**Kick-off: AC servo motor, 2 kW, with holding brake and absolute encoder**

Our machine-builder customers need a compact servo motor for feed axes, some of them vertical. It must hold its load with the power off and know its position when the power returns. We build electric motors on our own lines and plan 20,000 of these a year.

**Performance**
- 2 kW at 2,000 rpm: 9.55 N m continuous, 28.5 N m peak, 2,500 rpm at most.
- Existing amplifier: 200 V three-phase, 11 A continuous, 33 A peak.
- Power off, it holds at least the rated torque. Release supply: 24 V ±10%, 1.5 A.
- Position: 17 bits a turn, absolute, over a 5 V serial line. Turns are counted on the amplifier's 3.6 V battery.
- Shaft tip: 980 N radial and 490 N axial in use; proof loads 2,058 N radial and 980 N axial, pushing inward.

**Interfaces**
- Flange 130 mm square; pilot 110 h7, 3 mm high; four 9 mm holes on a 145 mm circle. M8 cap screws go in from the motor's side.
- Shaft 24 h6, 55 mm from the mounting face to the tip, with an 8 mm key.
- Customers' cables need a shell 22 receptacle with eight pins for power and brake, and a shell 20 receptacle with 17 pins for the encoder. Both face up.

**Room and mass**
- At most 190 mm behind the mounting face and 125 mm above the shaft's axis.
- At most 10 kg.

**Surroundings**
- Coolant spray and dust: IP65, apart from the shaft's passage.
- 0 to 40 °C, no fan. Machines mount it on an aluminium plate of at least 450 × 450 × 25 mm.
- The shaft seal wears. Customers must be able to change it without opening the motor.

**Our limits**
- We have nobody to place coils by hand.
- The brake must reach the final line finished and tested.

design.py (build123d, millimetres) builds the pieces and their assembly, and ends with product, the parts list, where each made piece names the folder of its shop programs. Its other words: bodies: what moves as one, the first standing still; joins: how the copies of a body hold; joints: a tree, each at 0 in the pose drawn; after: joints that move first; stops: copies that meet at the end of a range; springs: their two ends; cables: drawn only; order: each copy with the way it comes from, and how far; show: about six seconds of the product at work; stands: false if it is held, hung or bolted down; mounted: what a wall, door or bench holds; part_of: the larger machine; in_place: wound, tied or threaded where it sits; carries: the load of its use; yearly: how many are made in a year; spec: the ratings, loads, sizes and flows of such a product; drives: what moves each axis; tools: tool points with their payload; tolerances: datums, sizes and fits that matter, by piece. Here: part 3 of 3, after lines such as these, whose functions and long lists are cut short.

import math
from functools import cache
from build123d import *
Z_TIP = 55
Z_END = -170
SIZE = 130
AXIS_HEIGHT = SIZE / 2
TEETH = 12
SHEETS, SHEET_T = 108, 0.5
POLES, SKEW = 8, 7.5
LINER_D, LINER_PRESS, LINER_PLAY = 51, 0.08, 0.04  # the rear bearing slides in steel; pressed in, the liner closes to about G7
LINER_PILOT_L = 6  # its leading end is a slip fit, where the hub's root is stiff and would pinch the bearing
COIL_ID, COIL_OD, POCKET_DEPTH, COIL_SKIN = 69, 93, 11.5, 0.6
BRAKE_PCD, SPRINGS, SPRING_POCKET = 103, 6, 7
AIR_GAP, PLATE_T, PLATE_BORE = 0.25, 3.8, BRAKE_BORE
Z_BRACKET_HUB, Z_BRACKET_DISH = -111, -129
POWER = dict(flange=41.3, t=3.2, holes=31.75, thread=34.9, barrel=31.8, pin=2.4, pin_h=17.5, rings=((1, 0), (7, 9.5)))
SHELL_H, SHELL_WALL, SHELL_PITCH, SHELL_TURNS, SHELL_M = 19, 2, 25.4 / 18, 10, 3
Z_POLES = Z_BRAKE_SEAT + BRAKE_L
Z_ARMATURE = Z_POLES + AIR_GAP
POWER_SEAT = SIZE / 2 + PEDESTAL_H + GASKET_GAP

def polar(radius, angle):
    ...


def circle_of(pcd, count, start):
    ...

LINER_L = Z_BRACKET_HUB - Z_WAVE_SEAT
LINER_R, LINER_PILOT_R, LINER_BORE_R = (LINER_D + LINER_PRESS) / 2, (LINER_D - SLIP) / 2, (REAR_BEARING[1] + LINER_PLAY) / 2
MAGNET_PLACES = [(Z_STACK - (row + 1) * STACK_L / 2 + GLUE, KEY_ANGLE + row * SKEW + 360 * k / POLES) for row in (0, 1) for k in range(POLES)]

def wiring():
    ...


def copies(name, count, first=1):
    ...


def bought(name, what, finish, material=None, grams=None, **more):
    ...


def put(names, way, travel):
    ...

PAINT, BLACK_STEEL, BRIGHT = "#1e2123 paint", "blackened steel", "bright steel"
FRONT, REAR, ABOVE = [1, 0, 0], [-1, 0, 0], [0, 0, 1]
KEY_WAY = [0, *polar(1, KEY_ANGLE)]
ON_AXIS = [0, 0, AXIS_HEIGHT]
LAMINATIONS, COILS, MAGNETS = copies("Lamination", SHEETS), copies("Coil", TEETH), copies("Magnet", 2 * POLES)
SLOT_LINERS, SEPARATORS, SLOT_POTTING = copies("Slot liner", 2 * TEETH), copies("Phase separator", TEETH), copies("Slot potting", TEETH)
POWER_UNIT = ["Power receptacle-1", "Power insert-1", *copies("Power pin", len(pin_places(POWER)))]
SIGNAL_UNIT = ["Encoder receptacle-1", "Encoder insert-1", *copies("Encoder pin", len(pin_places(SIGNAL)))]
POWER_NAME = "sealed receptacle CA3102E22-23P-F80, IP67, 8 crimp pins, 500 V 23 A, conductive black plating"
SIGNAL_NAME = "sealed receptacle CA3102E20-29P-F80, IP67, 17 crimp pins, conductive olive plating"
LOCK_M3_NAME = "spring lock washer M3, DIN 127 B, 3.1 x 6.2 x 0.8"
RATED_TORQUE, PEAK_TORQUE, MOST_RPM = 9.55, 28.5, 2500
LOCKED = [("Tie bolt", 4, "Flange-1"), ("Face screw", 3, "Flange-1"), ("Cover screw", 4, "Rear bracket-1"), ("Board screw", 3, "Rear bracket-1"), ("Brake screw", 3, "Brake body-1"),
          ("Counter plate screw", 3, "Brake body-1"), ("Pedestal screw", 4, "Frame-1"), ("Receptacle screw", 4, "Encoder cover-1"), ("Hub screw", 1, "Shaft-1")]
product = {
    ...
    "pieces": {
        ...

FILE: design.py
        **bought("Counter plate screw", "ISO10642 M4x20", BLACK_STEEL),
        **bought("Brake screw", "ISO4762 M5x16", BLACK_STEEL),
        **bought("Hub screw", "ISO4762 M4x16", BLACK_STEEL),
        **bought("Board screw", "ISO7045 M3x25", "stainless steel"),
        **bought("Pedestal screw", "ISO4762 M3x35", BLACK_STEEL),
        **bought("Pedestal washer", "ISO7089 M3", BLACK_STEEL),
        **bought("Pedestal lock washer", LOCK_M3_NAME, BLACK_STEEL, "spring steel", 0.11),
        **bought("Receptacle screw", "ISO7045 M3x10", BLACK_STEEL),
        **bought("Receptacle lock washer", LOCK_M3_NAME, BLACK_STEEL, "spring steel", 0.11),
        **bought("Earth screw", "ISO7045 M4x6", "zinc steel"),
        **bought("Earth washer", "spring lock washer M4, DIN 127 B, 4.1 x 7.6 x 0.9", "zinc steel", "spring steel", 0.19),
        **bought("Earth lug", "bare crimp ring terminal M4, 1.5-2.5 mm2", "tin", "copper", 0.7),
        **bought("Encoder lamp", "infrared LED 850 nm, TO-46 with lens, 20 mA, 125 C, with wires", "gold", "steel", 0.4),
        **bought("Code disc", "glass code disc 33.2 x 18 x 1 for iC-PN3312, chrome nonius tracks, 512 lines", "clear", "glass", 1.5),
        **bought("Photodiode array", "phased photodiode array iC-PN3312, three sine and cosine tracks, optoQFN32 5 x 5, 5 V", "black plastic", "epoxy", 0.07),
        **bought("Turn count magnet", "ring magnet 18 x 12 x 3, magnetised across", "nickel", "neodymium", 3.2),
        **bought("Board plug", "Molex DuraClik 6-way side-entry header with its keyed, latching plug, 125 C", "white plastic", "PBT-GF30", 1.1),
        **bought("Power receptacle", POWER_NAME, "#191c1a paint", "aluminium", 27),
        **bought("Power insert", POWER_NAME, "black rubber", "rubber CR", 10),
        **bought("Power pin", POWER_NAME, "gold", "brass", 1.1),
        **bought("Encoder receptacle", SIGNAL_NAME, "#20241a paint", "aluminium", 21),
        **bought("Encoder insert", SIGNAL_NAME, "black rubber", "rubber CR", 8),
        **bought("Encoder pin", SIGNAL_NAME, "gold", "brass", 0.5),
        **bought("Encoder gasket", "receptacle gasket MS52000, shell 20, 1 mm", "black rubber", "rubber", 1),
    },
    "tolerances": {
        "Bearing liner": {"features": [{"at": [LINER_BORE_R, 0, LINER_L / 2], "size": "H5"}, {"at": [LINER_R, 0, LINER_L - LINER_PILOT_L], "size": "js6"}]},
        "Rear bracket": {"features": [{"at": [LINER_D / 2, 0, Z_BRACKET_HUB - LINER_PILOT_L], "size": "JS6"}]},
    },
    "bodies": {
        "stator": ["Frame-1"],
        # The brake's disc turns with the rotor, and also floats along the hub's spline by half the air gap
        "rotor": ["Shaft-1", "Shaft key-1", *copies("Rotor core", 2), "Core pin-1", *copies("Balance ring", 2), *MAGNETS, "Magnet band-1", "Front bearing inner ring-1", "Bearing circlip-1",
                  "Rear bearing inner ring-1", "Hub key-1", "Brake hub-1", "Hub circlip-1", "Brake disc-1", *copies("Brake lining", 2), "Encoder hub-1", "Code disc-1", "Turn count magnet-1", "Hub screw-1"],
        "armature": ["Brake armature-1"],
    },
    "joins": [
        *[[sheet, "Frame-1", "press"] for sheet in LAMINATIONS],  # shrunk in, over the key
        ["Stator key-1", "Frame-1", "press"], ["Bearing liner-1", "Rear bracket-1", "press"],
        *[[a, b, "weld"] for a, b in zip(LAMINATIONS, LAMINATIONS[1:])],  # laser seams in the grooves: one on each segment, and one that closes the ring
        *[[liner, LAMINATIONS[SHEETS // 2], "glue"] for liner in SLOT_LINERS],
        *[[coil, f"Tooth insulator-{k + 1 + end}", "tie"] for k, coil in enumerate(COILS) for end in (0, TEETH)],
        *[[coil, potting, "glue"] for coil in COILS for potting in ("Front potting-1", "Rear potting-1")],
        *[[potting, piece, "glue"] for potting, sheet in (("Front potting-1", LAMINATIONS[0]), ("Rear potting-1", LAMINATIONS[-1])) for piece in (sheet, "Frame-1")],
        *[[resin, piece, "glue"] for resin, separator in zip(SLOT_POTTING, SEPARATORS) for piece in (separator, "Front potting-1", "Rear potting-1")],
        *[["Core pin-1", core, "press"] for core in copies("Rotor core", 2)],
        *[[piece, "Shaft-1", "press"] for piece in (*copies("Rotor core", 2), *copies("Balance ring", 2), "Front bearing inner ring-1", "Rear bearing inner ring-1", "Shaft key-1", "Hub key-1")],
        *[[clip, "Shaft-1", "snap"] for clip in ("Bearing circlip-1", "Hub circlip-1")],
        *[[piece, f"Rotor core-{row + 1}", "glue"] for row in (0, 1) for piece in (*MAGNETS[row * POLES:(row + 1) * POLES], f"Balance ring-{row + 1}")],
        ["Magnet band-1", MAGNETS[0], "glue"],
        *[[lining, "Brake disc-1", "glue"] for lining in copies("Brake lining", 2)],
        ["Brake potting-1", "Brake body-1", "glue"], ["Brake coil-1", "Brake potting-1", "glue"],
        ["Shaft seal-1", "Bearing retainer-1", "press"], ["Dowel-1", "Flange-1", "press"], ["Dowel-2", "Rear bracket-1", "press"],
        ["Code disc-1", "Encoder hub-1", "glue"], ["Turn count magnet-1", "Encoder hub-1", "glue"], ["Encoder lamp-1", "Encoder base-1", "glue"],
        ["Photodiode array-1", "Encoder board-1", "solder"], ["Board plug-1", "Encoder board-1", "solder"],
        *[[piece, insert, "press"] for shell, insert, *pins in (POWER_UNIT, SIGNAL_UNIT) for piece in (shell, *pins)],  # the receptacles are sold in one piece
        *[[screw, piece, "glue"] for name, count, piece in LOCKED for screw in copies(name, count)],
        ["Rating label-1", "Frame-1", "glue"],
    ],
    "joints": [
        {"name": "shaft", "type": "hinge", "on": "stator", "moves": "rotor", "at": ON_AXIS, "axis": FRONT, "after": {"brake": AIR_GAP}},
        {"name": "brake", "type": "slide", "on": "stator", "moves": "armature", "at": [Z_ARMATURE, 0, AXIS_HEIGHT], "axis": REAR, "range": [0, AIR_GAP]},
    ],
    "stops": [
        {"joint": "brake", "at": 0, "between": ["Brake armature-1", "Brake lining-1"]},
        {"joint": "brake", "at": AIR_GAP, "between": ["Brake armature-1", "Brake body-1"]},
    ],
    "springs": [{"copy": f"Brake spring-{k + 1}", "from": ["stator", [Z_POLES - POCKET_DEPTH, x, AXIS_HEIGHT + y]], "to": ["armature", [Z_ARMATURE, x, AXIS_HEIGHT + y]]}
                for k, (x, y) in enumerate(circle_of(BRAKE_PCD, SPRINGS, 0))],
    "drives": [
        {"joint": "shaft", "by": ["Coil-1", "Magnet-1"], "rated": RATED_TORQUE, "peak": PEAK_TORQUE, "speed": 6 * MOST_RPM, "brake": True},
    ],
    "tools": [{"on": "Shaft-1", "at": [Z_TIP, 0, AXIS_HEIGHT], "payload_kg": 100}],  # 980 N across the shaft's tip
    # Supplies; the amplifier with its breaker and overload guard, the brake's supply with its fuse and surge absorber, and the stop circuit stand in the machine's cabinet.
    #   200 V three-phase from the amplifier, 11 A rated and 33 A peak: three power pins, 1.5 mm2 leads, the coils in star. The stop button cuts the amplifier's contactor.
    #   Earth: a power pin, a green lead, the lug on a screw of its own. The paint is masked under the lug, at the pedestal's eight pads and at the spigots.
    #   24 V 1.25 A from the brake's supply, through the amplifier's brake relay and the stop button: two power pins, two yellow leads, the brake's coil.
    #   5 V 0.1 A from the amplifier, and 3.6 V from its battery: six wires from the encoder receptacle to the board's plug, with the serial pair and the shield.
    #   The lamp, 20 mA from the board: two wires.
    "cables": wiring(),
    "order": [
        {"group": "stator", "steps": [
            {"put": LAMINATIONS[:1]},
            *[put(sheet, REAR, 5) for sheet in LAMINATIONS[1:]],
            put(SLOT_LINERS, REAR, 35),
            put(copies("Tooth insulator", TEETH), FRONT, 35),
            put(copies("Tooth insulator", TEETH, TEETH + 1), REAR, 35),
            {"put": COILS, "in_place": "wound"},  # with the hinges open; the ring is then shut and welded, and links and leads are fused on
            put(SEPARATORS, REAR, 70)]},
        {"group": "front end", "steps": [
            {"put": ["Flange-1"]},
            put("Dowel-1", REAR, 12), put("Front O-ring-1", REAR, 15), put(["Front bearing inner ring-1", "Front bearing outer ring-1"], FRONT, 30)]},
        {"group": "retainer", "steps": [{"put": ["Bearing retainer-1"]}, put("Shaft seal-1", FRONT, 12), put("Retainer O-ring-1", REAR, 8)]},
        {"group": "core", "steps": [{"put": ["Rotor core-1"]}, put("Core pin-1", REAR, 12), put("Rotor core-2", REAR, 12)]},
        {"group": "rotor", "steps": [
            {"put": ["Shaft-1"]},
            put("Balance ring-1", REAR, 125), put("@core", REAR, 120), put("Balance ring-2", REAR, 65),
            *[put(magnet, [0, *polar(1, angle)], 10) for magnet, (_, angle) in zip(MAGNETS, MAGNET_PLACES)],  # unmagnetised, each laid on its glue between two ribs
            {"put": ["Magnet band-1"], "in_place": "wound"},  # then the rotor is balanced and magnetised
            put("Hub key-1", KEY_WAY, 10), put("Brake hub-1", REAR, 60), put("Hub circlip-1", REAR, 40),
            put(["Rear bearing inner ring-1", "Rear bearing outer ring-1"], REAR, 35),
            put("@front end", FRONT, 90),  # pressed by its bearing's inner ring, with the shaft standing on its rear shoulder
            put("Bearing circlip-1", FRONT, 70), put("@retainer", FRONT, 70),
            put(copies("Face screw", 3), FRONT, 25)]},  # 4 N m
        {"group": "brake disc", "steps": [{"put": ["Brake disc-1"]}, put("Brake lining-1", REAR, 10), put("Brake lining-2", FRONT, 10)]},
        {"group": "brake", "steps": [
            {"put": ["Brake body-1"]},
            put("Brake coil-1", FRONT, 20), {"put": ["Brake potting-1"], "in_place": "poured"},
            put(copies("Brake spring", SPRINGS), FRONT, 20), put(copies("Brake spacer", 3), FRONT, 15), put("Brake armature-1", FRONT, 15),
            put("@brake disc", FRONT, 15), put(copies("Brake shim", 3), FRONT, 10), put("Counter plate-1", FRONT, 15), put(copies("Counter plate screw", 3), FRONT, 25)]},  # with the disc centred on a mandrel
        {"group": "rear end", "steps": [
            {"put": ["Rear bracket-1"]},
            put("Dowel-2", FRONT, 12), put("Rear O-ring-1", FRONT, 20), put("Bearing liner-1", FRONT, 25), put("Wave washer-1", FRONT, 25), put("@brake", FRONT, 25),
            put(copies("Bonded seal", 3), REAR, 10), put(copies("Brake screw", 3), REAR, 25)]},
        {"group": "lamp holder", "steps": [{"put": ["Encoder base-1"]}, put("Encoder lamp-1", FRONT, 15)]},
        {"group": "board", "steps": [{"put": ["Encoder board-1"]}, put("Photodiode array-1", FRONT, 8), put("Board plug-1", REAR, 8)]},
        {"group": "cover", "steps": [
            {"put": ["Encoder cover-1"]},
            put("Encoder gasket-1", ABOVE, 15), put(SIGNAL_UNIT, ABOVE, 25), put(copies("Receptacle lock washer", 4), ABOVE, 25), put(copies("Receptacle screw", 4), ABOVE, 35)]},
        {"put": ["Frame-1"]},
        put("Stator key-1", ABOVE, 10),
        put("@stator", REAR, 115),  # with the frame at 130 C
        {"put": ["Front potting-1", "Rear potting-1"], "in_place": "poured"},
        {"put": SLOT_POTTING, "in_place": "poured"},
        put("@rotor", FRONT, 140),  # a fixture holds the shaft's end in line with the frame until the tie bolts are tight
        put("@rear end", REAR, 55),  # the bearing enters its liner first, then the shaft is turned until its spline finds the disc
        put(copies("Tie bolt", 4), REAR, 135),
        put("@lamp holder", REAR, 20),
        put("Encoder hub-1", REAR, 20),
        put("Hub screw-1", REAR, 25),
        put("Code disc-1", REAR, 15),  # its tracks are centred to 0.005 under a camera while the shaft turns, and the glue is cured there
        put("Turn count magnet-1", REAR, 12),
        put("@board", REAR, 15),
        put(copies("Board screw", 3), REAR, 30),  # then the encoder stores its offset from the magnets, and its error over a turn against a master
        put("Cover gasket-1", REAR, 35),
        put("@cover", REAR, 45),  # its wires are plugged into the board while it stands off
        put(copies("Cover screw", 4), REAR, 45),  # 2.5 N m
        put("Earth lug-1", ABOVE, 10), put("Earth washer-1", ABOVE, 10), put("Earth screw-1", ABOVE, 15),
        put("Pedestal gasket-1", ABOVE, 15),
        put("Pedestal-1", ABOVE, 20),
        put("Power gasket-1", ABOVE, 15),
        put(POWER_UNIT, ABOVE, 25),  # the leads' crimped pins snap into it above the pedestal
        put(copies("Pedestal washer", 4), ABOVE, 25),
        put(copies("Pedestal lock washer", 4), ABOVE, 25),
        put(copies("Pedestal screw", 4), ABOVE, 55),
        put("Shaft key-1", KEY_WAY, 12),
        put("Rating label-1", [0, -1, 0], 10),
    ],
    "show": [
        {"move": {"brake": AIR_GAP}, "seconds": 0.5},
        {"move": {"shaft": 180}, "seconds": 1},
        {"move": {"shaft": -90}, "seconds": 1},
        {"move": {"shaft": 1080}, "seconds": 3},
        {"move": {"brake": 0}, "seconds": 0.5},
    ],
    "carries": [{"on": ["Shaft-1"], "newtons": 980}],
    "stands": False,
    "mounted": ["Flange-1"],
    "part_of": "machine axis",
    "spec": {
        "size": [Z_TIP - Z_END, SIZE, AXIS_HEIGHT + POWER_SEAT + POWER["t"] + SHELL_H],
        "grams": 9000,
        "volts": 200, "watts": 2000,  # 220 W of loss, with the brake's, leave by the frame and a mounting plate of 450 x 450 x 25 aluminium, at a rise of 55 K
        "ip": 65,  # apart from the shaft's passage
        "mates": [["Flange-1", "PCD 145"]],
        "loads": [  # two proof loads on the shaft, about twice those of its use, and the peak torque
            {"on": "Shaft-1", "newtons": 2058, "way": [0, 0, -1], "at": [Z_TIP, 0, AXIS_HEIGHT]},
            {"on": "Shaft-1", "newtons": 980, "way": REAR, "at": [Z_TIP, 0, AXIS_HEIGHT]},
            {"joint": "shaft", "newton_metres": PEAK_TORQUE},
        ],
    },
}
